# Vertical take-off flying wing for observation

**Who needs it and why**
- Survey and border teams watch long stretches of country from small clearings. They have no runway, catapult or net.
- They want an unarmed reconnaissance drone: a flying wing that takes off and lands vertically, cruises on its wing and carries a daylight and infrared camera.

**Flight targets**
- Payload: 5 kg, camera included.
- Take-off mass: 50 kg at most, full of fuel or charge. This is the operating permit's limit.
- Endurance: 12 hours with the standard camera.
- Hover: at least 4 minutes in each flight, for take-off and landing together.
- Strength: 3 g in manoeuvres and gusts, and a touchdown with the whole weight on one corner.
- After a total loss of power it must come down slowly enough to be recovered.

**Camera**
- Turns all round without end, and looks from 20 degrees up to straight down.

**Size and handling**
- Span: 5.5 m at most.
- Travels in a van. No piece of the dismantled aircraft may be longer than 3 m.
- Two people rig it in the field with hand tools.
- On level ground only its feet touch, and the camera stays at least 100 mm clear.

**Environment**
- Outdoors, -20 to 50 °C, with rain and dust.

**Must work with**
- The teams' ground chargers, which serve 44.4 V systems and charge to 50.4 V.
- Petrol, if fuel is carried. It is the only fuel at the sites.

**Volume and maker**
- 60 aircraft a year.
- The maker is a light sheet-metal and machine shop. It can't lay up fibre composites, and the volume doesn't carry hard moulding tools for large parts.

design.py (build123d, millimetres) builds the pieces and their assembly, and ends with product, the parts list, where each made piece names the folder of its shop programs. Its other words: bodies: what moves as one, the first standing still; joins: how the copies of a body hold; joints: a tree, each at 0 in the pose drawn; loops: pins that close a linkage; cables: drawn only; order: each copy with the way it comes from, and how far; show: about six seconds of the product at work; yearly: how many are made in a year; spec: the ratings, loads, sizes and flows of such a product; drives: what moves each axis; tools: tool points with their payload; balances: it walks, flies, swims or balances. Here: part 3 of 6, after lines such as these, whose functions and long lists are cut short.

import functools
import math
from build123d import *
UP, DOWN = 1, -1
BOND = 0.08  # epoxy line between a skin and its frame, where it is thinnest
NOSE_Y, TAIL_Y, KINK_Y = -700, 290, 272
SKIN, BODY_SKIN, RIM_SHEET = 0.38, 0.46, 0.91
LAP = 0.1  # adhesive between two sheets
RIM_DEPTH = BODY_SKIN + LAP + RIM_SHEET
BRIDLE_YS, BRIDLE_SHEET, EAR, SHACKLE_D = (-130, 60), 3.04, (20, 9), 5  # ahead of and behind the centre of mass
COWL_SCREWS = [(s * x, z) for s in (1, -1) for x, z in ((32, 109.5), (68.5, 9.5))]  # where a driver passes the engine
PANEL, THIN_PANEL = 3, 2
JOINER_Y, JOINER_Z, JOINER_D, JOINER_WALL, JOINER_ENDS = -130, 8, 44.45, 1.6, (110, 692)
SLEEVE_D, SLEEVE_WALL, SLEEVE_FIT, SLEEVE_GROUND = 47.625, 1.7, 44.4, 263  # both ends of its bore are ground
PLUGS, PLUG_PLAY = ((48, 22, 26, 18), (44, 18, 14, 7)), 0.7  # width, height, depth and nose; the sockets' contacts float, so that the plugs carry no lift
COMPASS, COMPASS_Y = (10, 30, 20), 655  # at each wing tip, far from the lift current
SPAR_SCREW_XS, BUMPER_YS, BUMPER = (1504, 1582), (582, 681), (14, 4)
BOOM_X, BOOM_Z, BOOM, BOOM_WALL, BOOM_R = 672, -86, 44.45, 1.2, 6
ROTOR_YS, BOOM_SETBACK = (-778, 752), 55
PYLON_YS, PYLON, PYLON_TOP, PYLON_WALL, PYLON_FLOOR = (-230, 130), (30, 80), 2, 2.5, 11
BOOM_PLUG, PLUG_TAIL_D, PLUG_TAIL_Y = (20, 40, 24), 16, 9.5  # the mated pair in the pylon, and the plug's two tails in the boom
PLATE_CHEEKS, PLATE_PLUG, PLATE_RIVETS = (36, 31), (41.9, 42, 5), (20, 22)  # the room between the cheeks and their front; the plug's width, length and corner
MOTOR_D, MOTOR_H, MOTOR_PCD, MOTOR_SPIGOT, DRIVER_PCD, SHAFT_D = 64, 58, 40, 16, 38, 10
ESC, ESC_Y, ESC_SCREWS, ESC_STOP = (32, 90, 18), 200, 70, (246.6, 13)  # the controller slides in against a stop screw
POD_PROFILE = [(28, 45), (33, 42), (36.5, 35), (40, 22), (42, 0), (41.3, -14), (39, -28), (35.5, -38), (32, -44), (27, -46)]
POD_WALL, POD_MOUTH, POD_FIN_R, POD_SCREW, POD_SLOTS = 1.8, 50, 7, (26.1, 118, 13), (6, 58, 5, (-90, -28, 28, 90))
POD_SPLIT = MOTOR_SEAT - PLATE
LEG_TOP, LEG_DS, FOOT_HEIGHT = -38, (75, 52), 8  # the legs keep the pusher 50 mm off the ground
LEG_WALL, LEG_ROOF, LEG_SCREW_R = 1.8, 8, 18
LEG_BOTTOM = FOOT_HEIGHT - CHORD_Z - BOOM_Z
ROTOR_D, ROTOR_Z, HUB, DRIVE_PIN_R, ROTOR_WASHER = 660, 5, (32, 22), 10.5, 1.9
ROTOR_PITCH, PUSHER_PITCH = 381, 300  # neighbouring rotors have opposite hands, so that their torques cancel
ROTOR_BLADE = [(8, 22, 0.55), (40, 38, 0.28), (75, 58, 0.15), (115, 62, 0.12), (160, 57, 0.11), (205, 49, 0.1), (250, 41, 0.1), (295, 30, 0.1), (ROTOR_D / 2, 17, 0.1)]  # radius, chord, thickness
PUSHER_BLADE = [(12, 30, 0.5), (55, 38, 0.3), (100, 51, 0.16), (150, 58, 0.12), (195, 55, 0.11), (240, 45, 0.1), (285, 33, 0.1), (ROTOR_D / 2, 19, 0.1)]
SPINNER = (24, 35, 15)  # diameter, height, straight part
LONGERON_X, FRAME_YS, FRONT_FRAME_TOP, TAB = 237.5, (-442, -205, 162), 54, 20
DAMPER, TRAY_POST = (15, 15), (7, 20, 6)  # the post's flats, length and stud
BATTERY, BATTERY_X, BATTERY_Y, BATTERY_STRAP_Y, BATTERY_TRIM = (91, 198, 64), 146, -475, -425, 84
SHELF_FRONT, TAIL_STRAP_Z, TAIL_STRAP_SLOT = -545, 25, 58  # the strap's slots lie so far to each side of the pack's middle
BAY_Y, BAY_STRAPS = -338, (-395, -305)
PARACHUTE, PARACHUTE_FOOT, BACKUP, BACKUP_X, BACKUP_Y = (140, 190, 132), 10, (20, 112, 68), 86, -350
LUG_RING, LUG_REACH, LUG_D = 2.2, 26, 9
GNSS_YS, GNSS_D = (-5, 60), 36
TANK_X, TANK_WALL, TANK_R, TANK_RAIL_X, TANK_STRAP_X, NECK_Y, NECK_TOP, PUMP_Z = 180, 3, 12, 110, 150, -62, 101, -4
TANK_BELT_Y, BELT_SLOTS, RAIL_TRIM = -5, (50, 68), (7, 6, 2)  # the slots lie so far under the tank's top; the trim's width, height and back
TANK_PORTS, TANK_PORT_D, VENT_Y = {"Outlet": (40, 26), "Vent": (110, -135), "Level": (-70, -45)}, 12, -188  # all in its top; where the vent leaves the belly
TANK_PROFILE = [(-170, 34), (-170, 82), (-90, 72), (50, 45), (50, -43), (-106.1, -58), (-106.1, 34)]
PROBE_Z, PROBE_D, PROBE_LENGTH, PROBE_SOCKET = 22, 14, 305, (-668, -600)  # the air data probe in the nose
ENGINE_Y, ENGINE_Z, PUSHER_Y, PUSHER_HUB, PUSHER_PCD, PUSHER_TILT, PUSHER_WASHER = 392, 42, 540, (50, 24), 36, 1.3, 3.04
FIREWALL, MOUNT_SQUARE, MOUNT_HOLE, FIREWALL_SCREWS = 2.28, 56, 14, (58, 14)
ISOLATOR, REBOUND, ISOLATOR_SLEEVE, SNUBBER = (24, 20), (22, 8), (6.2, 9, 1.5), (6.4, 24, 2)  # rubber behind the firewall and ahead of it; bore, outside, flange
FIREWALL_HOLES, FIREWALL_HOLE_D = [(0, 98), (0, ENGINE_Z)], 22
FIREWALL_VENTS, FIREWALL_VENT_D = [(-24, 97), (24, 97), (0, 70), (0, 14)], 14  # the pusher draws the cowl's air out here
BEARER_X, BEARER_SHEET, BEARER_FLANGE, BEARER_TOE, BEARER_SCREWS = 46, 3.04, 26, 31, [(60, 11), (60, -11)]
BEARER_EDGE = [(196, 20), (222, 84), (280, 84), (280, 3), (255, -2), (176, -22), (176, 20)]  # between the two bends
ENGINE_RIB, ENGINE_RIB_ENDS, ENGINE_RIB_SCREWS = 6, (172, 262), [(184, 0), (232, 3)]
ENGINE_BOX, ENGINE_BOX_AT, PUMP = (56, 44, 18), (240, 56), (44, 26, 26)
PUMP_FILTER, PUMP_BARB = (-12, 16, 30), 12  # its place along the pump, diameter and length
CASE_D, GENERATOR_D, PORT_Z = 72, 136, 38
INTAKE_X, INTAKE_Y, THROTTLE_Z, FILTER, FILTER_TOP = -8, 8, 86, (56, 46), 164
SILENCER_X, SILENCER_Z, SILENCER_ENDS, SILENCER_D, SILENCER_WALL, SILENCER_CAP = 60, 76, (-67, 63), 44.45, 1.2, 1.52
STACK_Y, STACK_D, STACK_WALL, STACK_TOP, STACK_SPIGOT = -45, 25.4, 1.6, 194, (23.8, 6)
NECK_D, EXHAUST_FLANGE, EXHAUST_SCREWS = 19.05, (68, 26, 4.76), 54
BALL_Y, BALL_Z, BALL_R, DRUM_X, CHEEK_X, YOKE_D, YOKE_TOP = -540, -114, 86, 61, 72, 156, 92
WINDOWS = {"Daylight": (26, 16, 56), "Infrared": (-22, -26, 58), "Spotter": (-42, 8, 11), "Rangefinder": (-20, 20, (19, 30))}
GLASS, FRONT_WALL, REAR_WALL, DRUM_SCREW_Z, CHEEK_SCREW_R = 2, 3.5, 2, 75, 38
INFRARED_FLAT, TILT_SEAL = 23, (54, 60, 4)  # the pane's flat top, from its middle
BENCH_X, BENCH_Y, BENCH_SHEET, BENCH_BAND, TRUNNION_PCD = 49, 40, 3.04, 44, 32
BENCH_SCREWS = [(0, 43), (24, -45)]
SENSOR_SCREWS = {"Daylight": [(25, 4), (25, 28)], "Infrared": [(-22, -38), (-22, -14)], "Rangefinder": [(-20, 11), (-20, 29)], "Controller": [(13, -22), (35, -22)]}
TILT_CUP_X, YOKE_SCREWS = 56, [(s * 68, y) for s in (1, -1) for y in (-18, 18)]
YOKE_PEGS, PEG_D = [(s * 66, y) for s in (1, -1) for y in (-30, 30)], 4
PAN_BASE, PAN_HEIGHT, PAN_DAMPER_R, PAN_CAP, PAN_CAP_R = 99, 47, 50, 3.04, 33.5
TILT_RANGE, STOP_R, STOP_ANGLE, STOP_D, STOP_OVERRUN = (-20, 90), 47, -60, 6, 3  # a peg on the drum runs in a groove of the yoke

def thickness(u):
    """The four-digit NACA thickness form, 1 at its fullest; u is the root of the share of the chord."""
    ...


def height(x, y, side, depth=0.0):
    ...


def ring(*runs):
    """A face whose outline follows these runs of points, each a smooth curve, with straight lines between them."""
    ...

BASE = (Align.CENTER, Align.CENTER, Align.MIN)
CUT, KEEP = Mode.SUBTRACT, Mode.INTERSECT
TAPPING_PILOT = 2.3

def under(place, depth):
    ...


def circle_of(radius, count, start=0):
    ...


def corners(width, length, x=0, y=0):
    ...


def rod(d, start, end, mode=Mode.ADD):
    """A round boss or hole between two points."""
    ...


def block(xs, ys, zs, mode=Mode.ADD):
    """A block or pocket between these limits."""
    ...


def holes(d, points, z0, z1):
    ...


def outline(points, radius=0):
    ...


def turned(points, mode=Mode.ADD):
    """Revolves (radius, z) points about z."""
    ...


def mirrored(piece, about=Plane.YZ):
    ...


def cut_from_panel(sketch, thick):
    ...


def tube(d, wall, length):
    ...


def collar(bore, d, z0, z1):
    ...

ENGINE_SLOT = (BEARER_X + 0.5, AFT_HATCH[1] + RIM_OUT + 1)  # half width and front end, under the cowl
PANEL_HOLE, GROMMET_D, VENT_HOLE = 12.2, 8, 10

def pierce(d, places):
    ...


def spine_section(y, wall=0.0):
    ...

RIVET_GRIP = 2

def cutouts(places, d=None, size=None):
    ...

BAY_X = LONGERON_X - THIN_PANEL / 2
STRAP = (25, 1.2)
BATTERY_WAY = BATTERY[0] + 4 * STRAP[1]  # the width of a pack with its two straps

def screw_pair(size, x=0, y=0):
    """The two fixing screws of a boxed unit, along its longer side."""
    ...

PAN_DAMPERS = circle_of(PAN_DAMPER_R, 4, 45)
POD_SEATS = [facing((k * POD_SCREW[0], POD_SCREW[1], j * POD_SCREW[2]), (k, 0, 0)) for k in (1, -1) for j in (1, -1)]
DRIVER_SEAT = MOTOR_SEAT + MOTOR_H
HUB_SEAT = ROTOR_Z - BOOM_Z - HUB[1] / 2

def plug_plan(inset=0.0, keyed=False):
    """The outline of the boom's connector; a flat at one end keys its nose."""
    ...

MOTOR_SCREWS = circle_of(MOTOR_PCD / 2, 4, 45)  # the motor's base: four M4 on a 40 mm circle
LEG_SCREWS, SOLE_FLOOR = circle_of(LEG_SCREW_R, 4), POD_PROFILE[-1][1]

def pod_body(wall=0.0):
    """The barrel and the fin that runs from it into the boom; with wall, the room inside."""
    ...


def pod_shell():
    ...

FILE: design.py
def make_pod():
    width, length, middle, angles = POD_SLOTS
    with BuildPart() as part:
        add(pod_shell())
        for place in POD_SEATS:
            rod(8, place.position, under(place, POD_SCREW[0] - BOOM / 2))
        block((-50, 50), (-50, 160), (POD_SPLIT, -50), CUT)
        block((-BOOM / 2, BOOM / 2), (PLATE_CHEEKS[1] - 6, 160), (POD_SPLIT, BOOM / 2 - BOOM_R), CUT)
        with BuildSketch(Plane.XZ.offset(-BOOM_SETBACK)):
            RectangleRounded(BOOM, BOOM + 0.4, BOOM_R)
        extrude(amount=-120, mode=CUT)
        holes(POD_MOUTH, [(0, 0)], 40, 50)
        for angle in angles:
            with BuildSketch(Plane(Rot(0, 0, angle) * Pos(0, -25, middle) * Rot(90, 0, 0))):
                SlotOverall(length, width, rotation=90)
            extrude(amount=20, mode=CUT)
        pierce(3.4, POD_SEATS)
    return part.part


def make_pod_sole():
    """Closes the pod from below, with a drain; its four pillars stand between the leg and the motor plate."""
    with BuildPart() as part:
        add(pod_shell())
        block((-50, 50), (-50, 160), (POD_SPLIT, 50), CUT)
        block((-50, 50), (104, 160), (POD_SPLIT, -50), CUT)
        for x, y in LEG_SCREWS:
            rod(13, (x, y, SOLE_FLOOR), (x, y, POD_SPLIT))
        holes(5.5, LEG_SCREWS + [(0, 0)], SOLE_FLOOR, POD_SPLIT)
    return part.part


FOOT_SPIGOT = 12


def make_leg():
    """A hollow cone that cups the pod's sole; its screws are reached through the open end."""
    top, bottom = (d / 2 for d in LEG_DS)
    roof = SOLE_FLOOR - LEG_ROOF
    inside = bottom - LEG_WALL + (top - bottom) * (roof - LEG_BOTTOM) / (LEG_TOP - LEG_BOTTOM)
    with BuildPart() as part:
        turned([(0, LEG_TOP), (top, LEG_TOP), (bottom, LEG_BOTTOM), (bottom - LEG_WALL + 0.5, LEG_BOTTOM), (bottom - LEG_WALL, LEG_BOTTOM + 1),
                (bottom - LEG_WALL, LEG_BOTTOM + FOOT_SPIGOT + 2), (inside - 0.5, roof - 9), (inside - 7, roof), (0, roof)])
        add(Pos(0, 0, -0.2 * SOLE_FLOOR / POD_PROFILE[0][1]) * pod_body(-0.2), mode=CUT)
        holes(5.5, LEG_SCREWS + [(0, 0)], roof, SOLE_FLOOR)
    return part.part


def make_foot():
    """Its ribbed spigot is pushed into the leg."""
    r = LEG_DS[1] / 2
    grip = r - LEG_WALL + 0.25
    with BuildPart() as part:
        turned([(2, -FOOT_HEIGHT), (r, -FOOT_HEIGHT), (r, 0), (grip, 0), (grip, FOOT_SPIGOT - 2), (grip - 1.5, FOOT_SPIGOT), (grip - 4, FOOT_SPIGOT), (grip - 4, 0), (2, 0)])
        fillet(part.edges().group_by(Axis.Z)[0].sort_by(SortBy.LENGTH)[-1], 5)
    return part.part


DRIVER_FACE = HUB_SEAT - DRIVER_SEAT
DRIVER_TOP = DRIVER_FACE + HUB[1] + ROTOR_WASHER + 14
DRIVER_THREAD = DRIVER_FACE + HUB[1] - 2
DRIVER_OUTSIDE = [(23, 0), (23, 4), (8, 4), (8, DRIVER_FACE - 4), (15, DRIVER_FACE - 4), (15, DRIVER_FACE), (SHAFT_D / 2, DRIVER_FACE), (SHAFT_D / 2, DRIVER_TOP - 1), (4, DRIVER_TOP)]
DRIVER_SCREWS = circle_of(DRIVER_PCD / 2, 4, 45)
DRIVE_PINS, DRIVE_PIN_HOLE = [(0, k * DRIVE_PIN_R) for k in (1, -1)], 2.98


def make_rotor_driver():
    """Screwed to the motor's bell; its 10 mm pilot ends in M10, and two pins drive the rotor."""
    with BuildPart() as part:
        turned([(0, 0), *DRIVER_OUTSIDE, (0, DRIVER_TOP)])
        holes(SHAFT_D, [(0, 0)], 0, 3.5)
        holes(3.4, DRIVER_SCREWS, 0, 4)
        holes(DRIVE_PIN_HOLE, DRIVE_PINS, DRIVER_FACE - 4, DRIVER_FACE)
    return part.part


def make_rotor_washer():
    with BuildSketch() as plan:
        Circle(15)
        Circle(5.25, mode=CUT)
    return cut_from_panel(plan.sketch, ROTOR_WASHER)


SPINNER_TIP_R, SPINNER_THREAD, SPINNER_DRILL, SPINNER_FLATS, SPINNER_LOCK_Z = 4, 17, 21, (21, 10), 9.5


def spinner_nose():
    """(start, end, radius) of the ogive's flank and of its round tip, in (radius, z)."""
    r, length, tip = SPINNER[0] / 2, SPINNER[1] - SPINNER[2] - SPINNER_TIP_R, SPINNER_TIP_R
    flank = (r * r + length * length - tip * tip) / (2 * (r - tip))
    angle = math.asin(length / (flank - tip))
    meet = (r - flank + flank * math.cos(angle), SPINNER[2] + flank * math.sin(angle))
    return ((r, SPINNER[2]), meet, flank), (meet, (0, SPINNER[1]), tip)


def make_spinner_nut():
    with BuildPart() as part:
        with BuildSketch(Plane.XZ):
            with BuildLine():
                Polyline((0, SPINNER[1]), (0, SPINNER_DRILL + 2.5), (4.25, SPINNER_DRILL), (4.25, SPINNER_THREAD), (5, SPINNER_THREAD), (5, 0), (SPINNER[0] / 2, 0), (SPINNER[0] / 2, SPINNER[2]))  # M10
                for start, end, radius in spinner_nose():
                    RadiusArc(start, end, -radius)
            make_face()
        revolve(axis=Axis.Z)
        for k in (1, -1):  # spanner flats
            block((k * SPINNER_FLATS[0] / 2, k * 15), (-15, 15), (0, SPINNER_FLATS[1]), CUT)
        rod(4, (0, 0, SPINNER_LOCK_Z), (0, SPINNER[0], SPINNER_LOCK_Z), CUT)  # M4 for the locking screw
    return part.part


def propeller(blade, pitch, hub):
    """Two blades that push toward +z when they turn anticlockwise about it."""
    def section(r, chord, thick):
        twist = min(math.atan(pitch / (2 * math.pi * r)), math.radians(28 if r > 20 else 15))
        runs = []
        for side in (UP, DOWN):
            flat = [(chord * (0.4 - u * u), chord * (side * thick / 2 * thickness(u) + 0.12 * u * u * (1 - u * u) + side * 0.008 * u * u)) for u in (k / 8 for k in range(9))]
            runs.append([(r, y * math.cos(twist) - z * math.sin(twist), y * math.sin(twist) + z * math.cos(twist)) for y, z in flat])
        return ring(runs[0], runs[1][::-1])

    with BuildPart() as part:
        one = loft([section(*row) for row in blade])
        add(one, rotation=(0, 0, 180))
        Cylinder(hub[0] / 2, hub[1])
        Cylinder(SHAFT_D / 2 + 0.05, 2 * hub[1], mode=CUT)
    return part.part


def make_left_hand_rotor():
    return mirrored(make_right_hand_rotor(), Plane.XZ)


@functools.cache
def make_right_hand_rotor():
    with BuildPart() as part:
        add(propeller(ROTOR_BLADE, ROTOR_PITCH, HUB))
        holes(3.1, DRIVE_PINS, -HUB[1] / 2, -HUB[1] / 2 + 8)
    return part.part


def make_motor_stator():
    """Base, bearing tube and twelve-tooth core of the outrunner."""
    with BuildPart() as part:
        turned([(6, -2), (MOTOR_SPIGOT / 2, -2), (MOTOR_SPIGOT / 2, 0), (28, 0), (28, 7), (14, 7), (14, 50), (11, 50), (11, 44), (9.5, 44), (9.5, 8), (11, 8), (11, 2), (6, 2)])
        with BuildSketch(Plane.XY.offset(12)):
            Circle(26.5)
            Circle(25, mode=CUT)
            with PolarLocations(19.5, 12):
                Rectangle(12, 3.6)
        extrude(amount=36)
        holes(4, MOTOR_SCREWS, 0, 7)
    return part.part


def make_motor_winding():
    with BuildPart() as part:
        turned([(15, 9.5), (24.5, 9.5), (24.5, 50.5), (15, 50.5)])
        with PolarLocations(19.5, 12), Locations((0, 0, 30)):
            Box(12, 3.6, 36, mode=CUT)
    return part.part


def make_motor_bell():
    r = MOTOR_D / 2
    with BuildPart() as part:
        turned([(0, 2.5), (4.95, 2.5), (4.95, 50.5), (7, 50.5), (7, 52), (27, 52), (27, 11), (29.5, 11), (29.5, 9), (r, 9), (r, MOTOR_H - 4), (r - 4, MOTOR_H), (4.98, MOTOR_H), (4.98, MOTOR_H + 2.5), (4.5, MOTOR_H + 3), (0, MOTOR_H + 3)])
        holes(3, DRIVER_SCREWS, 52, MOTOR_H)
        holes(4, circle_of(25, 12, 15), 52, MOTOR_H)
    return part.part


def make_motor_controller():
    with BuildPart() as part:
        Box(*ESC, align=(Align.CENTER, Align.CENTER, Align.MAX))
        fillet(part.edges().filter_by(Axis.Y), 2)
        with GridLocations(6, 0, 4, 1), Locations((0, 0, -ESC[2])):
            Box(3, ESC[1], 5, mode=CUT)
        holes(3, [(0, k * ESC_SCREWS / 2) for k in (1, -1)], -7, 0)
    return part.part


def make_boom_socket():
    with BuildPart() as part:
        extrude(Pos(0, 0, 2.3) * plug_plan(0.1), BOOM_PLUG[2] - 2.3)
        extrude(Pos(0, 0, PYLON_FLOOR) * plug_plan(-1.5), 2)
        extrude(plug_plan(2, True), 20.5, mode=CUT)
    return part.part


def make_boom_plug():
    """Its flange lies on the boom, and its two tails clock it."""
    with BuildPart() as part:
        extrude(plug_plan(2.5, True), 20)
        chamfer(part.edges().group_by(Axis.Z)[-1], 1)
        extrude(plug_plan(0.5), 2)
        for k in (1, -1):
            rod(PLUG_TAIL_D - 0.2, (0, k * PLUG_TAIL_Y, 0), (0, k * PLUG_TAIL_Y, -5))
    return part.part


# ---------------------------------------------------------------- Engine, measured from the crankshaft between the cylinders

ENGINE = Pos(0, ENGINE_Y, ENGINE_Z)
AFT = Rot(-90, 0, 0)  # turns a piece's z aft
MOUNTS, FIREWALL_SEATS = corners(MOUNT_SQUARE, MOUNT_SQUARE, 0, ENGINE_Z), corners(*FIREWALL_SCREWS, 0, ENGINE_Z)
LUG_Y = TAIL_Y + FIREWALL + ISOLATOR[1] - ENGINE_Y
PUSHER_SEAT = PUSHER_Y - PUSHER_HUB[1] / 2 - ENGINE_Y
PUSHER_SCREWS = circle_of(PUSHER_PCD / 2, 4, 45)
INTAKE_SCREWS = [(INTAKE_X, INTAKE_Y + k * 23) for k in (1, -1)]
BEARER_FRONT = FRAME_YS[2] + PANEL / 2
ENGINE_BOX_SCREWS = screw_pair(ENGINE_BOX, *ENGINE_BOX_AT)
BEARER_HOLE = (200, 3, 16)
BEARER_TOE_HOLES = [(*p, MOUNT_HOLE) for p in MOUNTS[2:]] + [(*p, 4.5) for p in FIREWALL_SEATS[2:]]
MOUNT_GRIP = FIREWALL + BEARER_SHEET


def make_firewall():
    with BuildSketch() as plan:
        add(Plane.XZ.offset(-TAIL_Y).to_local_coords(spine_section(TAIL_Y)))
        cutouts([(0, -20)], size=(200, 42))
        cutouts(MOUNTS, MOUNT_HOLE)
        cutouts(FIREWALL_SEATS, 4.5)
        cutouts(FIREWALL_VENTS, FIREWALL_VENT_D)
        cutouts(COWL_SCREWS, 3.4)
        cutouts(FIREWALL_HOLES, FIREWALL_HOLE_D)
    return cut_from_panel(plan.sketch, FIREWALL)


def make_left_bearer():
    """A Z of sheet from the rear frame to the firewall."""
    t, x = BEARER_SHEET, BEARER_X
    with BuildPart() as part:
        with BuildSketch():
            add(outline([(x - t, BEARER_FRONT), (x + BEARER_FLANGE, BEARER_FRONT), (x + BEARER_FLANGE, BEARER_FRONT + t), (x, BEARER_FRONT + t),
                         (x, TAIL_Y), (x - BEARER_TOE, TAIL_Y), (x - BEARER_TOE, TAIL_Y - t), (x - t, TAIL_Y - t)]))
            for corner, radius in (((x - t, BEARER_FRONT), 2 * t), ((x, TAIL_Y), 2 * t), ((x, BEARER_FRONT + t), t), ((x - t, TAIL_Y - t), t)):
                fillet(vertices().sort_by_distance((*corner, 0))[0], radius)
        extrude(amount=100, both=True)
        edge = [(BEARER_FRONT if y == BEARER_EDGE[-1][0] else TAIL_Y if y == BEARER_EDGE[2][0] else y, z) for y, z in BEARER_EDGE]
        side = BEARER_EDGE[:2] + edge[2:4] + BEARER_EDGE[3:6] + edge[5:]
        extrude(Plane.YZ * outline(side), 100, mode=KEEP)
        for u, z in BEARER_SCREWS:
            rod(4.5, (u, BEARER_FRONT, z), (u, BEARER_FRONT + t, z), CUT)
        for u, z, d in BEARER_TOE_HOLES:
            rod(d, (u, TAIL_Y - t, z), (u, TAIL_Y, z), CUT)
        for y, z, d in [(*p, 3.4) for p in ENGINE_BOX_SCREWS] + [(*p, 4.5) for p in ENGINE_RIB_SCREWS] + [BEARER_HOLE]:
            rod(d, (x - t, y, z), (x, y, z), CUT)
    return part.part


def make_right_bearer():
    return mirrored(make_left_bearer())


def make_engine_rib():
    """Bolted and bonded along a bearer, it leads the engine's weight and thrust into both shells."""
    (start, end), step = ENGINE_RIB_ENDS, ENGINE_SLOT[1]
    edge = lambda y0, y1, side, depth: [(y, height(BEARER_X + ENGINE_RIB, y, side, depth + BOND), 0) for y in (y0 + (y1 - y0) * k / 4 for k in range(5))]
    with BuildSketch() as plan:
        add(ring(edge(start, end, DOWN, BODY_SKIN), edge(end, step, UP, BODY_SKIN), edge(step, start, UP, RIM_DEPTH)))
        cutouts(ENGINE_RIB_SCREWS, 4.5)
        cutouts([BEARER_HOLE[:2]], BEARER_HOLE[2] + 3)
    return cut_from_panel(plan.sketch, ENGINE_RIB)


def make_isolator():
    """Behind the firewall, with a collar through it. The bolt passes right through, so that torn rubber doesn't free the engine."""
    (d, h), (_, sleeve, flange) = ISOLATOR, ISOLATOR_SLEEVE
    with BuildPart() as part:
        turned([(sleeve / 2, -MOUNT_GRIP), (MOUNT_HOLE / 2, -MOUNT_GRIP), (MOUNT_HOLE / 2, 0), (d / 2, 0), (d / 2, h - flange), (sleeve / 2, h - flange)])
    return part.part


def make_isolator_sleeve():
    """The bolt is tightened on it, and its length sets the squeeze of both rubbers."""
    (d, h), (bore, sleeve, flange), end = ISOLATOR, ISOLATOR_SLEEVE, -MOUNT_GRIP - REBOUND[1]
    with BuildPart() as part:
        turned([(bore / 2, end), (sleeve / 2, end), (sleeve / 2, h - flange), (d / 2, h - flange), (d / 2, h), (bore / 2, h)])
    return part.part


def make_crankcase():
    with BuildPart() as part:
        rod(CASE_D, (0, LUG_Y + 8, 0), (0, 46, 0))
        fillet(part.edges().filter_by(GeomType.CIRCLE), 8)
        rod(46, (0, 46, 0), (0, 78, 0))
        with BuildSketch(Plane.XZ.offset(-LUG_Y)):
            Circle(28)
            for angle in (45, -45):
                SlotCenterToCenter(MOUNT_SQUARE * math.sqrt(2), 20, rotation=angle)
        extrude(amount=-8)
        block((-38, 38), (-30, 30), (-30, 30))
        block((INTAKE_X - 16, INTAKE_X + 16), (INTAKE_Y - 30, INTAKE_Y + 30), (0, PORT_Z + 2))
        rod(18.2, (0, -50, 0), (0, 78, 0), CUT)
        for y in (-50, 68):
            rod(35, (0, y, 0), (0, y + 10, 0), CUT)
        holes(22, [(INTAKE_X, INTAKE_Y)], 12, PORT_Z + 2)
        holes(4, INTAKE_SCREWS, PORT_Z - 8, PORT_Z + 2)
        for x, z in corners(MOUNT_SQUARE, MOUNT_SQUARE):
            rod(6, (x, LUG_Y, z), (x, LUG_Y + 8, z), CUT)
    return part.part


def make_cylinder():
    with BuildPart() as part:
        rod(46, (38, 0, 0), (100, 0, 0))
        for x, thick in [(38, 6)] + [(50 + 6.5 * k, 2.4) for k in range(8)]:
            with BuildSketch(Plane.YZ.offset(x)):
                RectangleRounded(66, 64 if x > 38 else 58, 12)
            extrude(amount=thick)
        block((SILENCER_X - 22, SILENCER_X + 34), (-13, 13), (15, PORT_Z))
        block((SILENCER_X - 34, SILENCER_X - 22), (-13, 13), (30, PORT_Z))
        holes(16, [(SILENCER_X, 0)], 10, PORT_Z)
        holes(4, [(SILENCER_X + k * EXHAUST_SCREWS / 2, 0) for k in (1, -1)], 30, PORT_Z)
    return part.part


def make_cylinder_head():
    with BuildPart() as part:
        with BuildSketch(Plane.YZ.offset(100)):
            RectangleRounded(66, 64, 12)
        extrude(amount=12)
        with Locations(*[(109, 0, z) for z in range(-24, 25, 8)]):
            Box(8, 70, 4, mode=CUT)
        rod(22, (100, 0, 0), (112, 0, 0))
    return part.part


def make_plug_cap():
    with BuildPart() as part:
        rod(18, (112, 0, 0), (118, 0, 0))
        rod(14, (118, 0, 0), (127, 0, 0))
        with Locations((126, 0, 0)):
            Sphere(7.5)
        rod(10, (126, 0, 0), (126, 0, -16))
    return part.part


def make_crankshaft():
    """With the propeller's flange: a 10 mm pilot that ends in M10, and four M5 on a 36 mm circle."""
    with BuildPart() as part:
        stud = PUSHER_SEAT + PUSHER_HUB[1] + PUSHER_WASHER + 14
        turned([(0, -49), (8.45, -49), (8.45, 108), (15, 108), (15, PUSHER_SEAT - 12), (25, PUSHER_SEAT - 12), (25, PUSHER_SEAT), (5, PUSHER_SEAT), (5, stud - 1), (4, stud), (0, stud)])
        holes(5, PUSHER_SCREWS, PUSHER_SEAT - 12, PUSHER_SEAT)
    return part.part


def make_generator_stator():
    with BuildPart() as part:
        with BuildSketch(Plane.XY.offset(78)):
            Circle(30)
            with PolarLocations(44, 18):
                Rectangle(32, 7)
            Circle(12, mode=CUT)
        extrude(amount=20)
    return part.part


def make_generator_rotor():
    r = GENERATOR_D / 2
    with BuildPart() as part:
        turned([(8.45, 102), (61, 102), (61, 76), (r, 76), (r, 86), (r - 1.5, 87), (r - 1.5, 91), (r, 92), (r, 102), (r - 6, 108), (8.45, 108)])
        holes(20, circle_of(42, 8), 102, 108)
    return part.part


def make_throttle_body():
    """On the intake, with the injector at its side; x = y = 0 is its bore."""
    top = FILTER_TOP - FILTER[1]
    with BuildPart() as part:
        with BuildSketch(Plane.XY.offset(PORT_Z + 2)):
            SlotOverall(58, 30, rotation=90)
        extrude(amount=5)
        rod(30, (0, 0, PORT_Z + 2), (0, 0, top))
        rod(26, (0, 0, top), (0, 0, top + 10))
        rod(14, (0, -30, THROTTLE_Z), (0, 17, THROTTLE_Z))
        rod(11, (12, 0, 58), (27, 0, 58))
        holes(22, [(0, 0)], PORT_Z, top + 10)
        holes(4.5, [(0, k * 23) for k in (1, -1)], PORT_Z, PORT_Z + 7)
        rod(5.1, (0, -30, THROTTLE_Z), (0, 15, THROTTLE_Z), CUT)
    return part.part


def make_throttle_servo():
    with BuildPart() as part:
        block((-8, 8), (-60, -30), (THROTTLE_Z - 24, THROTTLE_Z + 9))
        fillet(part.edges().filter_by(Axis.Y), 2)
        rod(5.1, (0, -36, THROTTLE_Z), (0, -30, THROTTLE_Z), CUT)
    return part.part


def make_butterfly():
    with BuildPart() as part:
        rod(5, (0, -35.8, THROTTLE_Z), (0, 14.8, THROTTLE_Z))
        rod(21.6, (0, 0, THROTTLE_Z - 0.5), (0, 0, THROTTLE_Z + 0.5))
    return part.part


def make_air_filter():
    with BuildPart() as part:
        Cylinder(FILTER[0] / 2, FILTER[1], align=BASE)
        fillet(part.edges().filter_by(GeomType.CIRCLE), 3)
        holes(26, [(0, 0)], 0, 10)
        holes(22, [(0, 0)], 10, FILTER[1] - 6)
    return part.part


PUSHER_PLACE = ENGINE * AFT * Rot(0, 0, -PUSHER_TILT)


def make_pusher():
    with BuildPart() as part:
        add(propeller(PUSHER_BLADE, PUSHER_PITCH, PUSHER_HUB))
        holes(5.3, PUSHER_SCREWS, -PUSHER_HUB[1], PUSHER_HUB[1])
    return part.part


def make_pusher_washer():
    with BuildSketch() as plan:
        Circle(PUSHER_HUB[0] / 2)
        cutouts([(0, 0)], 10.5)
        cutouts(PUSHER_SCREWS, 5.5)
    return cut_from_panel(plan.sketch, PUSHER_WASHER)


SILENCERS = [ENGINE * Pos(s * SILENCER_X, 0, 0) for s in (1, -1)]
STACK_FOOT = SILENCER_Z + SILENCER_D / 2
NECK_LENGTH = 21


def make_silencer_can():
    with BuildPart() as part:
        rod(SILENCER_D, (0, SILENCER_ENDS[0], 0), (0, SILENCER_ENDS[1], 0))
        rod(SILENCER_D - 2 * SILENCER_WALL, (0, SILENCER_ENDS[0], 0), (0, SILENCER_ENDS[1], 0), CUT)
        holes(24, [(0, STACK_Y)], 0, SILENCER_D)
        holes(NECK_D, [(0, 0)], -SILENCER_D, 0)
    return part.part


def make_silencer_cap():
    with BuildSketch() as plan:
        Circle(SILENCER_D / 2 - SILENCER_WALL - 0.1)
    return cut_from_panel(plan.sketch, SILENCER_CAP)


STACK_OUTSIDE = [(STACK_SPIGOT[0] / 2, -STACK_SPIGOT[1]), (STACK_SPIGOT[0] / 2, 0), (STACK_D / 2, 0), (STACK_D / 2, STACK_TOP - STACK_FOOT)]


def make_exhaust_stack():
    with BuildPart() as part:
        turned(STACK_OUTSIDE + [(STACK_D / 2 - STACK_WALL, z) for z in (STACK_TOP - STACK_FOOT, -STACK_SPIGOT[1])])
    return part.part


def make_exhaust_neck():
    return tube(NECK_D, SILENCER_WALL, NECK_LENGTH)


def make_exhaust_flange():
    with BuildSketch() as plan:
        RectangleRounded(EXHAUST_FLANGE[0], EXHAUST_FLANGE[1] + 4, 8)
        cutouts([(0, 0)], NECK_D + 0.2)
        cutouts([(k * EXHAUST_SCREWS / 2, 0) for k in (1, -1)], 4.5)
    return cut_from_panel(plan.sketch, EXHAUST_FLANGE[2])


# ---------------------------------------------------------------- Camera ball, measured from its centre

BALL = Pos(0, BALL_Y, BALL_Z)
TILT_SIDES = [BALL * Rot(0, 0, a) * Plane.YZ.location for a in (0, 180)]  # z points outward along the tilt axis
TRUNNION_SCREWS = circle_of(TRUNNION_PCD / 2, 4, 45)
PAN_CAP_SCREWS, CHEEK_SCREWS = circle_of(PAN_CAP_R, 4), circle_of(CHEEK_SCREW_R, 6)
SLIP_RING_SCREWS = [(k * 14, 0) for k in (1, -1)]

PAN_LEAD = (0, 25)


def window_plan(name, grow=0.0):
    size = WINDOWS[name][2]
    with BuildSketch() as plan:
        if name == "Rangefinder":
            RectangleRounded(size[0] + 2 * grow, size[1] + 2 * grow, 4 + grow)
        else:
            Circle(size / 2 + grow)
        if name == "Infrared":
            cutouts([(0, INFRARED_FLAT + grow + 20)], size=(80, 40))
    return plan.sketch


def window_place(name):
    """The outer face of a flat pane, square to the ball's radius and flush with the ball at its rim."""
    x, z, size = WINDOWS[name]
    out = Vector(x, -math.sqrt(BALL_R ** 2 - x * x - z * z), z) / BALL_R
    rim = math.hypot(size[0] / 2 - 4, size[1] / 2 - 4) + 4 if name == "Rangefinder" else size / 2
    return Plane(out * math.sqrt(BALL_R ** 2 - rim ** 2), Vector(0, 0, 1).cross(out), out).location


def ball(radius):
    return Solid.make_sphere(radius).rotate(Axis.Y, 90).rotate(Axis.X, 45)


def make_window(name):
    with BuildPart() as part:
        extrude(window_plan(name), -GLASS)
    return part.part


def drum_half(way, wall):
    """The half of the drum toward +y or -y, with its two screw bosses and a seat for a lip seal at each side."""
    bore, outside, wide = TILT_SEAL
    with BuildPart() as part:
        with BuildSketch():
            for inset, mode in ((0, Mode.ADD), (wall, CUT)):
                with BuildSketch(mode=mode):
                    Circle(BALL_R - inset)
                    Rectangle(2 * (DRUM_X - min(inset, REAR_WALL)), 2 * BALL_R, mode=KEEP)
            with Locations(*[(k * (DRUM_X - wide / 2 - 0.75), 0) for k in (1, -1)]):
                Rectangle(wide + 1.5, outside + 4)
            cutouts([(k * DRUM_X, 0) for k in (1, -1)], size=(2 * wide, outside))
            with Locations((0, bore / 2 + 1)):
                Rectangle(2 * BALL_R, BALL_R, align=(Align.CENTER, Align.MIN), mode=KEEP)
        revolve(axis=Axis.X, revolution_arc=180)
        for k in (1, -1):
            block((-5, 5), (k * (DRUM_SCREW_Z - 5), k * (BALL_R - 1.2)), (0, 11))
    with BuildPart() as turned_over:
        add(part.part, rotation=(-90 * way, 0, 0))
    return turned_over.part


def make_drum_front():
    with BuildPart() as part:
        add(drum_half(-1, FRONT_WALL))
        seats = {name: window_place(name) * Pos(0, 0, -GLASS - LAP) for name in WINDOWS}
        for name, place in seats.items():
            extrude(place * Pos(0, 0, 1) * window_plan(name, 2), -3)
        for name, place in seats.items():
            extrude(place * window_plan(name, 0.15), 10, mode=CUT)
            extrude(place * window_plan(name, -1.5), -5, mode=CUT)
        for k in (1, -1):
            rod(TAPPING_PILOT, (0, 0, k * DRUM_SCREW_Z), (0, -11, k * DRUM_SCREW_Z), CUT)
    return part.part


def make_drum_rear():
    back = BENCH_Y + BENCH_SHEET
    with BuildPart() as part:
        add(drum_half(1, REAR_WALL))
        with BuildPart():
            for x, z in BENCH_SCREWS:
                rod(10, (x, back, z), (x, BALL_R, z))
            for k in (1, -1):
                rod(9, (0, 5, k * DRUM_SCREW_Z), (0, BALL_R, k * DRUM_SCREW_Z))
            add(ball(BALL_R - 1), mode=KEEP)
        peg = circle_of(STOP_R, 1, STOP_ANGLE)[0]
        rod(STOP_D, (DRUM_X, *peg), (DRUM_X + 4, *peg))
        for x, z, floor in [(x, z, back + 5) for x, z in BENCH_SCREWS] + [(0, k * DRUM_SCREW_Z, 3) for k in (1, -1)]:
            rod(3.4, (x, 0, z), (x, floor, z), CUT)
            rod(6.4, (x, floor, z), (x, BALL_R, z), CUT)
    return part.part


BENCH_PLATE, BENCH_REACH, BENCH_FACING = (84, 100), 22, 0.5


def channel(width, flange, sheet):
    """A bent U that opens toward +x, with an inside radius of one sheet."""
    with BuildSketch() as section:
        for inset, mode in ((0, Mode.ADD), (sheet, CUT)):
            with Locations((inset, 0)):
                RectangleRounded(3 * flange, width - 2 * inset, 2 * sheet - inset, align=(Align.MIN, Align.CENTER), mode=mode)
        Rectangle(2 * flange, 2 * width, mode=KEEP)
    return section.sketch


def make_camera_bench():
    """A U of sheet that carries the sensors."""
    back = BENCH_Y + BENCH_SHEET
    with BuildPart() as part:
        extrude(Pos(0, back, 0) * Rot(0, 0, -90) * channel(2 * (BENCH_X + BENCH_FACING), back + BENCH_REACH, BENCH_SHEET), BENCH_BAND / 2, both=True)
        with BuildSketch(Plane.XZ.offset(-back)):
            RectangleRounded(*BENCH_PLATE, 8)
        extrude(amount=BENCH_SHEET)
        for k in (1, -1):
            block((k * BENCH_X, k * (BENCH_X + 1)), (-BENCH_REACH, BENCH_REACH), (-BENCH_BAND, BENCH_BAND), CUT)
        rod(16, (-BENCH_X, 0, 0), (BENCH_X, 0, 0), CUT)
        for y, z in TRUNNION_SCREWS:
            rod(3, (-BENCH_X, y, z), (BENCH_X, y, z), CUT)  # M3
        for (x, z), d in [(p, 3) for p in BENCH_SCREWS] + [(p, 3.4) for pair in SENSOR_SCREWS.values() for p in pair]:
            rod(d, (x, BENCH_Y, z), (x, back, z), CUT)
    return part.part


def sensor(name, size, front, lens):
    """A camera block whose back is screwed to the bench; lens: diameter, and how far ahead of the ball's centre it ends."""
    (x0, z0), (x1, z1) = SENSOR_SCREWS[name]
    x, z = (x0 + x1) / 2, (z0 + z1) / 2
    with BuildPart() as part:
        block((x - size[0] / 2, x + size[0] / 2), (front, BENCH_Y), (z - size[1] / 2, z + size[1] / 2))
        fillet(part.edges().filter_by(Axis.Y), 3)
        if lens:
            rod(lens[0], (x, front, z), (x, -lens[1], z))
            rod(lens[0] - 4, (x, 2 - lens[1], z), (x, -lens[1], z), CUT)
        if name == "Rangefinder":
            u, v, _ = WINDOWS["Spotter"]
            block((u, x), (-45, -30), (v - 3, v + 4))
            rod(9, (u, -30, v), (u, -56, v))
        for u, v in SENSOR_SCREWS[name]:
            rod(3, (u, BENCH_Y, v), (u, BENCH_Y - 7, v), CUT)
    return part.part


TRUNNION_OUTSIDE = [(7.6, -2.5), (7.95, -2.1), (7.95, 0), (20, 0), (20, 3), (11.75, 3), (11.75, 7), (9.98, 7), (9.98, 23.5), (9.5, 24)]
TRUNNION_BORE = 12
CUP_OUTSIDE = [(26.5, 0), (27, 0.5), (27, 16), (31, 16), (31, 18)]
CUP_BORE = [(16.5, 0), (16.02, 0.5), (16.02, 7), (14.5, 7), (14.5, 9), (25.05, 9), (25.05, 18)]  # for a 6804 bearing and a 50 mm stator
HUB_OUTSIDE = [(YOKE_D / 2, 0), (YOKE_D / 2, 3), (14.25, 3), (14.25, 7), (12.48, 7), (12.48, 51), (11.5, 52)]  # M25 x 1.5 at the top
HUB_BORE, HUB_THREAD = 18, 43
HOUSING_OUTSIDE, HOUSING_WAIST = [(58, 0), (58, 4), (37, 4), (37, PAN_HEIGHT)], (46, 5, 18)  # diameter, foot, top
HOUSING_BORE = [(19, 0), (18.52, 0.5), (18.52, 7), (17, 7), (17, 15), (18.52, 15), (18.52, 22), (26, 22), (26, 24), (30.05, 24), (30.05, PAN_HEIGHT)]  # two 6805 bearings and a 60 mm stator
CAP_THREAD, CAP_DRILL = 8, 10


def make_trunnion():
    with BuildPart() as part:
        turned(TRUNNION_OUTSIDE + [(TRUNNION_BORE / 2, z) for z in (TRUNNION_OUTSIDE[-1][1], TRUNNION_OUTSIDE[0][1])])
        holes(3.4, TRUNNION_SCREWS, 0, 3)
    return part.part


def make_tilt_cup():
    with BuildPart() as part:
        turned(CUP_OUTSIDE + CUP_BORE[::-1])
    return part.part


def make_tilt_seal():
    """Its lip leans outward and runs on the cup."""
    bore, outside, wide = (v / 2 for v in TILT_SEAL)
    with BuildPart() as part:
        turned([(outside, 0), (outside, 2 * wide), (outside - 1, 2 * wide), (outside - 1.2, 1.2), (bore + 0.5, 3.4), (bore - 0.15, 3.2), (bore + 0.9, 0)])
    return part.part


def make_desiccant_plug():
    """Dries the ball's air and lets it breathe through a membrane."""
    r = TRUNNION_BORE / 2
    with BuildPart() as part:
        turned([(0, -24), (r - 0.5, -24), (r - 0.5, -9), (r + 0.15, -8), (r + 0.15, 0), (r + 2, 0), (r + 2, 3), (0, 3)])
    return part.part


def make_yoke_arm():
    inner = DRUM_X + 1
    with BuildPart() as part:
        add(ball(BALL_R))
        rod(YOKE_D, (0, 0, 0), (0, 0, YOKE_TOP))
        block((inner, BALL_R), (-BALL_R, BALL_R), (-BALL_R, YOKE_TOP), KEEP)
        rod(95, (CHEEK_X, 0, 0), (BALL_R, 0, 0), CUT)
        rod(54.6, (inner, 0, 0), (CHEEK_X, 0, 0), CUT)  # the cup floats here, and its epoxy sets with the yoke screwed up, on the trunnions' axis
        for x, y in YOKE_PEGS[:2]:
            rod(PEG_D - 0.2, (x, y, YOKE_TOP), (x, y, YOKE_TOP + 2.8))
        with BuildSketch(Plane.YZ.offset(inner)):
            SlotArc(Edge.make_circle(STOP_R, start_angle=STOP_ANGLE + TILT_RANGE[0] - STOP_OVERRUN, end_angle=STOP_ANGLE + TILT_RANGE[1] + STOP_OVERRUN), STOP_D + 1.4)
        extrude(amount=4, mode=CUT)
        block((inner, 69), (-4, 4), (34, YOKE_TOP), CUT)  # the cable's way
        block((inner, CHEEK_X), (-4, 4), (34, 43), CUT)
        for y, z in CHEEK_SCREWS:
            rod(TAPPING_PILOT, (inner, y, z), (CHEEK_X, y, z), CUT)
        holes(TAPPING_PILOT, YOKE_SCREWS[:2], YOKE_TOP - 10, YOKE_TOP)
    return part.part


def make_cheek():
    with BuildPart() as part:
        add(ball(BALL_R))
        block((CHEEK_X, BALL_R + 1), (-BALL_R, BALL_R), (-BALL_R, BALL_R), KEEP)
        with BuildPart(mode=CUT):
            add(ball(BALL_R - 1.6))
            for y, z in CHEEK_SCREWS:
                rod(10, (CHEEK_X, y, z), (BALL_R, y, z), CUT)
        for y, z in CHEEK_SCREWS:
            rod(3.4, (CHEEK_X, y, z), (BALL_R, y, z), CUT)
            rod(6.2, (CHEEK_X + 2.5, y, z), (BALL_R, y, z), CUT)
    return part.part


def make_pan_hub():
    with BuildPart() as part:
        turned(HUB_OUTSIDE + [(HUB_BORE / 2, z) for z in (HUB_OUTSIDE[-1][1], 0)])
        holes(3.4, YOKE_SCREWS, 0, 3)
        holes(PEG_D, YOKE_PEGS, 0, 3)
    return part.part


def make_pan_housing():
    with BuildPart() as part:
        turned(HOUSING_OUTSIDE + HOUSING_BORE[::-1])
        add(collar(HOUSING_WAIST[0], 2 * HOUSING_OUTSIDE[0][0], *HOUSING_WAIST[1:]), mode=CUT)
        holes(4.5, PAN_DAMPERS, 0, 4)
        holes(3, PAN_CAP_SCREWS, PAN_HEIGHT - CAP_THREAD, PAN_HEIGHT)  # M3
        holes(2.5, PAN_CAP_SCREWS, PAN_HEIGHT - CAP_DRILL, PAN_HEIGHT)
    return part.part


def make_pan_cap():
    with BuildSketch() as plan:
        Circle(38)
        cutouts([(0, 0)], HUB_BORE + 0.5)
        cutouts([PAN_LEAD], GROMMET_D)
        cutouts(PAN_CAP_SCREWS, 3.4)
        cutouts(SLIP_RING_SCREWS, 3)  # M3
    return cut_from_panel(plan.sketch, PAN_CAP)


def frameless_stator(bore, d, z0, z1):
    with BuildPart() as part:
        add(collar(bore, d, z0, z1))
        holes(3.6, circle_of((bore + d) / 4 - 0.3, 18), z0, z1)
    return part.part


def make_pan_rotor():
    with BuildPart() as part:
        turned([(12.53, 0), (14.25, 0), (14.25, 2), (20.7, 2), (20.7, 12), (12.53, 12)])
    return part.part


def make_pan_encoder_head():
    """An open arc, which lets the motor's leads past."""
    with BuildPart() as part:
        add(collar(40, 60, 0, 3))
        block((-30, 30), (10, 30), (0, 3), CUT)
    return part.part


def make_pan_nut():
    with BuildPart() as part:
        add(collar(25, 38, 0, 7))
        with PolarLocations(19, 4):
            Box(4, 5, 20, mode=CUT)
    return part.part


def make_slip_ring_case():
    with BuildPart() as part:
        with BuildSketch():
            SlotOverall(36, 22)
            cutouts(SLIP_RING_SCREWS, 3.4)
        extrude(amount=2)
        rod(12.5, (0, 0, 0), (0, 0, -22))
        holes(5.1, [(0, 0)], -22, -4)
    return part.part


def make_slip_ring_rotor():
    with BuildPart() as part:
        turned([(0, -28), (HUB_BORE / 2 - 0.05, -28), (HUB_BORE / 2 - 0.05, -22.3), (2.5, -22.3), (2.5, -4.3), (0, -4.3)])
    return part.part


# ---------------------------------------------------------------- Bought units and standard parts

def boxed_unit(size, sockets=2, fins=False):
    """A case that stands on z = 0 with two M3 holes underneath, and its plug sockets on top."""
    with BuildPart() as part:
        with BuildSketch():
            RectangleRounded(*size[:2], 3)
        extrude(amount=size[2])
        if fins:
            with GridLocations(6, 0, int(size[0] // 6) - 1, 1), Locations((0, 0, size[2])):
                Box(3, size[1] - 24, 8, mode=CUT)
        if sockets:
            with Locations(*[(x, y, size[2]) for x, y in unit_sockets(size, sockets)]):
                Box(9, 6, 3, align=BASE)
        holes(3, screw_pair(size), 0, 8)
    return part.part


def unit_sockets(size, count):
    return [((k - (count - 1) / 2) * 12, size[1] / 2 - 6) for k in range(count)]


def make_battery():
    with BuildPart() as part:
        Box(*BATTERY, align=BASE)
        fillet(part.edges().filter_by(Axis.Y), 3)
        block((-22, 22), (66, 82), (BATTERY[2], BATTERY[2] + 10))  # anti-spark plug
    return part.part


def soft_pack(size, radius):
    with BuildPart() as part:
        Box(*size, align=BASE)
        fillet(part.edges().filter_by(Axis.Y), radius)
    return part.part


def make_parachute():
    """Its straps pass through the foot of its container, which leaves the top free to open."""
    with BuildPart() as part:
        add(soft_pack(PARACHUTE, 5))
        with Locations(*[(0, y - BAY_Y, PARACHUTE_FOOT) for y in BAY_STRAPS]):
            Box(PARACHUTE[0], STRAP[0] + 2, 3, align=BASE, mode=CUT)
    return part.part


def strap(size):
    """Round a pack and the floor under it."""
    with BuildPart() as part:
        with BuildSketch(Plane.XZ):
            with Locations((0, (size[2] - PANEL) / 2)):
                Rectangle(size[0] + 2 * STRAP[1], size[2] + PANEL + 2 * STRAP[1])
                fillet(vertices(), STRAP[1])
                Rectangle(size[0], size[2] + PANEL, mode=CUT)
        extrude(amount=STRAP[0] / 2, both=True)
    return part.part


def make_tail_strap():
    """Round a pack's tail, with each end looped through a window and a slot of the front frame; it draws the pack against its stop."""
    t, front, back = STRAP[1], FRAME_YS[0] - PANEL / 2, FRAME_YS[0] + PANEL / 2
    side, tail = (BATTERY_WAY - t) / 2, BATTERY_Y + BATTERY[1] / 2
    half = [(side, tail + t / 2), (side, front - t / 2), (TAIL_STRAP_SLOT - t / 2, front - t / 2), (TAIL_STRAP_SLOT - t / 2, back + t / 2), (side + 1.5 * t, back + t / 2)]
    with BuildPart() as part:
        with BuildSketch():
            with BuildLine():
                Polyline([(-x, y) for x, y in half[::-1]] + half)
                offset(amount=t / 2)
            make_face()
        extrude(amount=STRAP[0] / 2, both=True)
    return part.part


def make_tank_strap():
    """Round the tank and the joiner sleeve."""
    points = TANK_PROFILE[:-1]
    sleeve = [(JOINER_Y + x, JOINER_Z + y) for x, y in circle_of(SLEEVE_D / 2 / math.cos(math.radians(7.5)), 24, 7.5)[13:16]]
    with BuildPart() as part:
        with BuildSketch(Plane.YZ):
            inside = add(outline(points + sleeve[::-1]))
            offset(amount=STRAP[1])
            add(inside, mode=CUT)
        extrude(amount=STRAP[0] / 2, both=True)
    return part.part


def make_tank_belt():
    """Over the tank's aft end and its two straps, with each end looped through two slots of a longeron; it holds the tank down and between them."""
    t, (upper, lower) = STRAP[1], BELT_SLOTS
    half = [(TANK_STRAP_X - 30, t / 2), (TANK_STRAP_X - 14, 1.5 * t), (TANK_X - 8.5, 1.5 * t), (BAY_X - 3, -upper), (BAY_X + THIN_PANEL + t / 2, -upper), (BAY_X + THIN_PANEL + t / 2, -lower), (BAY_X - t / 2, -lower), (BAY_X - t / 2, -upper - 2)]
    with BuildPart() as part:
        with BuildSketch(Plane.XZ):
            with BuildLine() as path:
                Polyline([(-x, z) for x, z in half[::-1]] + half)
                fillet(path.vertices().group_by(Axis.Y)[-1].filter_by(lambda v: abs(v.X) > TANK_STRAP_X), 8)
                offset(amount=t / 2)
            make_face()
        extrude(amount=STRAP[0] / 2, both=True)
    return part.part


def make_saddle():
    """A cable tie passes under either bridge."""
    foot = RIVET_GRIP - BODY_SKIN - 2 * LAP
    with BuildPart() as part:
        block((-10, 10), (-2.8, 2.8), (0, foot))
        for k in (1, -1):
            block((k * 3.5, k * 10), (-2.8, 2.8), (foot, 5))
            block((k * 5, k * 8.5), (-3, 3), (foot, 3.8), CUT)
        holes(3.2, [(0, 0)], 0, foot)
    return part.part


def make_compass():
    with BuildPart() as part:
        Box(*COMPASS)
        fillet(part.edges().filter_by(Axis.X), 3)
    return part.part


def make_filler_cap():
    """Its lever squeezes the rubber plug out behind the neck's wall."""
    with BuildPart() as part:
        turned([(0, -10), (10, -10), (12.4, -TANK_WALL), (11.6, -TANK_WALL), (11.6, 0), (17, 0), (17, 5), (15, 7), (0, 7)])
        block((-4, 4), (-6, 20), (7, 10))
    return part.part


FITTING_HEAD, SPIGOT_Z, SPIGOT_REACH = (18, 8), 4.5, 20


def tank_fitting(stem, way=0):
    """A grommet in the tank's wall with a stem (diameter, length) inside, and a hose barb that points way along y."""
    r = TANK_PORT_D / 2
    with BuildPart() as part:
        turned([(0, -stem[1]), (stem[0] / 2, -stem[1]), (stem[0] / 2, -8), (r + 0.9, -TANK_WALL), (r + 0.3, -TANK_WALL), (r + 0.3, 0), (FITTING_HEAD[0] / 2, 0), (FITTING_HEAD[0] / 2, 6), (7, FITTING_HEAD[1]), (0, FITTING_HEAD[1])])
        if way:
            rod(4.2, (0, 0, SPIGOT_Z), (0, way * SPIGOT_REACH, SPIGOT_Z))
            rod(2.6, (0, 0, SPIGOT_Z), (0, way * SPIGOT_REACH, SPIGOT_Z), CUT)
            holes(2.8, [(0, 0)], -stem[1], SPIGOT_Z + 1.5)
    return part.part


def grommet(hole, sheet):
    r = hole / 2
    with BuildPart() as part:
        turned([(r - 1.8, -1.2), (r + 0.3, -1.2), (r + 0.9, 0), (r, 0), (r, sheet), (r + 0.9, sheet), (r + 0.3, sheet + 1.2), (r - 1.8, sheet + 1.2)])
    return part.part


def make_cable_bush():
    r, lip = TRUNNION_BORE / 2 + 0.15, TRUNNION_OUTSIDE[0][1]
    with BuildPart() as part:
        turned([(3, lip - 1.5), (7.7, lip - 1.5), (7.7, lip), (r, lip), (r, 6), (r - 1, 8), (3, 8)])
    return part.part


PUMP_INLET, PUMP_OUTLET = Vector(-PUMP[0] / 2 - PUMP_BARB, 0, PUMP[2] / 2), Vector(PUMP_FILTER[0] + PUMP_FILTER[1] / 2 + PUMP_BARB - 6, 0, PUMP[2] + PUMP_FILTER[2] - 6)


def make_fuel_pump():
    x, d, length = PUMP_FILTER
    with BuildPart() as part:
        add(boxed_unit(PUMP, 0))
        rod(d, (x, 0, PUMP[2]), (x, 0, PUMP[2] + length))
        for end, way in ((PUMP_INLET, 1), (PUMP_OUTLET, -1)):
            rod(4.2, end, end + Vector(way * (PUMP_BARB + 1), 0, 0))
    return part.part


def make_probe():
    """Pitot and static tube with an incidence and a sideslip vane; z points forward from its rear end."""
    length = PROBE_SOCKET[1] - 3 - NOSE_Y + PROBE_LENGTH
    with BuildPart() as part:
        turned([(0, 0), (PROBE_D / 2, 0), (PROBE_D / 2, length - 70), (3, length - 55), (3, length), (1.5, length), (1.5, length - 20), (0, length - 20)])
        rod(3, (0, 0, 7), (0, PROBE_D, 7), CUT)  # its screw enters here, and keys it
        for z in (length - 155, length - 130):  # static ports
            rod(4, (-PROBE_D, 0, z), (PROBE_D, 0, z), CUT)
        for z, angle in ((length - 205, 0), (length - 120, 90)):
            with Locations(Pos(0, 0, z) * Rot(0, 0, angle) * Rot(-90, 0, 0)):
                Cylinder(6, 30, align=BASE)
                Cylinder(1.5, 42, align=BASE)
            with BuildSketch(Plane(Pos(0, 0, z) * Rot(0, 0, angle) * Plane.YZ.location)):
                add(outline([(39, 45), (39, -45), (62, -52), (62, -38), (44, -20), (44, 45)]))
            extrude(amount=1, both=True)
    return part.part


def make_antenna():
    with BuildPart() as part:
        turned([(0, -8), (6, -8), (6, 0), (18, 0), (17, 6), (12, 11), (0, 12)])
    return part.part


def make_button():
    with BuildPart() as part:
        turned([(0, -16), (5, -16), (5, -8), (6, -8), (6, 0), (7.5, 0), (7, 1.5), (4.5, 1.5), (4.5, 2.2), (0, 2.5)])
    return part.part


def make_master_switch():
    """A toggle whose bush comes through the skin from inside."""
    with BuildPart() as part:
        turned([(0, -4), (8, -4), (8, -BODY_SKIN), (6, -BODY_SKIN), (6, 8), (2, 8), (2.8, 20), (0, 21)])
        block((-8, 8), (-14, 14), (-22, -4))
    return part.part


def make_charging_socket():
    with BuildPart() as part:
        turned([(0, -16), (5, -16), (5, -8), (6, -8), (6, 0), (9, 0), (9, 3), (7.5, 3), (7.5, 11), (6.5, 12), (0, 12)])
    return part.part


SHACKLE_GAP, SHACKLE_REACH = 10, 15


def make_shackle_bow():
    """Its pin lies along z, and the bow points to +x."""
    d, r = SHACKLE_D, (SHACKLE_GAP + SHACKLE_D) / 2
    with BuildPart() as part:
        with BuildLine(Plane.XZ) as path:
            Line((0, r), (SHACKLE_REACH, r))
            ThreePointArc((SHACKLE_REACH, r), (SHACKLE_REACH + r, 0), (SHACKLE_REACH, -r))
            Line((SHACKLE_REACH, -r), (0, -r))
        with BuildSketch(Plane((0, 0, r), z_dir=(1, 0, 0))):
            Circle(d / 2 - 0.1)
        sweep(path=path.line)
        with Locations((0, 0, r), (0, 0, -r)):
            Cylinder(d, d)
        holes(d + 0.2, [(0, 0)], 0, 2 * r)
        holes(d, [(0, 0)], -2 * r, 0)  # M5
    return part.part


def make_shackle_pin():
    end = SHACKLE_GAP / 2 + SHACKLE_D
    with BuildPart() as part:
        turned([(r, z + end) for r, z in shank(SHACKLE_D, 2 * end)] + [(4, end), (4, end + 3.5), (0, end + 3.5)])
        key_socket(3, end + 3.5, 2.5)
    return part.part


def make_gnss_antenna():
    with BuildPart() as part:
        Cylinder(GNSS_D / 2, 12, align=BASE)
        fillet(part.edges().sort_by(Axis.Z)[-1], 5)
    return part.part


def make_lamp():
    with BuildPart() as part:
        with BuildSketch(Plane.XZ):
            with BuildLine():
                ThreePointArc((-16, 0), (0, 5), (16, 0))
                Line((16, 0), (-16, 0))
            make_face()
        extrude(amount=3.5, both=True)
        rod(5, (0, 0, 0), (0, 0, -12))
    return part.part


def make_bumper():
    with BuildPart() as part:
        Cylinder(BUMPER[0] / 2, BUMPER[1], align=BASE)
        fillet(part.edges().sort_by(Axis.Z)[-1], BUMPER[1] - 0.5)
    return part.part


def wing_connector(size, plug):
    """Half of a keyed connector; z = 0 is its mating face, and its flange lies behind the rib."""
    width, high, deep, nose = size
    u, v = width / 2 - 3, high / 2 - 3
    with BuildPart() as part:
        Box(width, high, deep, align=BASE)
        block((-width / 2 - 4, width / 2 + 4), (-high / 2 - 2, high / 2 + 2), (PANEL + 0.5, PANEL + 2.5))
        key = outline([(-u, v), (3 - u, -v), (u - 3, -v), (u, v)], 2)
        if plug:
            extrude(key, -nose)
            chamfer(part.edges().group_by(Axis.Z)[0], 0.8)
        else:
            with BuildSketch():
                add(key)
                offset(amount=PLUG_PLAY)
            extrude(amount=nose + 1, mode=CUT)
    return part.part


def make_lug(barrel):
    """Its ring lies on z = 0, and its barrel points to +x."""
    with BuildPart() as part:
        Cylinder(6, LUG_RING, align=BASE)
        block((0, 13), (-3.5, 3.5), (0, LUG_RING))
        rod(barrel, (10, 0, LUG_D / 2 + 0.2), (LUG_REACH, 0, LUG_D / 2 + 0.2))
        holes(5.3, [(0, 0)], 0, LUG_RING)
    return part.part


def make_damper():
    d, h = DAMPER
    with BuildPart() as part:
        turned([(2, 0), (d / 2, 0), (d / 2, 2), (d / 2 - 1.5, h / 2), (d / 2, h - 2), (d / 2, h), (2, h), (2, h - 7), (0, h - 7), (0, 7), (2, 7)])
    return part.part


def make_tray_post():
    """Lifts the avionics tray over the lift packs; its stud goes into a damper."""
    flats, length, stud = TRAY_POST
    with BuildPart() as part:
        with BuildSketch():
            RegularPolygon(flats / 2, 6, major_radius=False)
        extrude(amount=length)
        turned([(0, length), (2, length), (2, length + stud - 0.5), (1.5, length + stud), (0, length + stud)])
        holes(4, [(0, 0)], 0, 8)
    return part.part
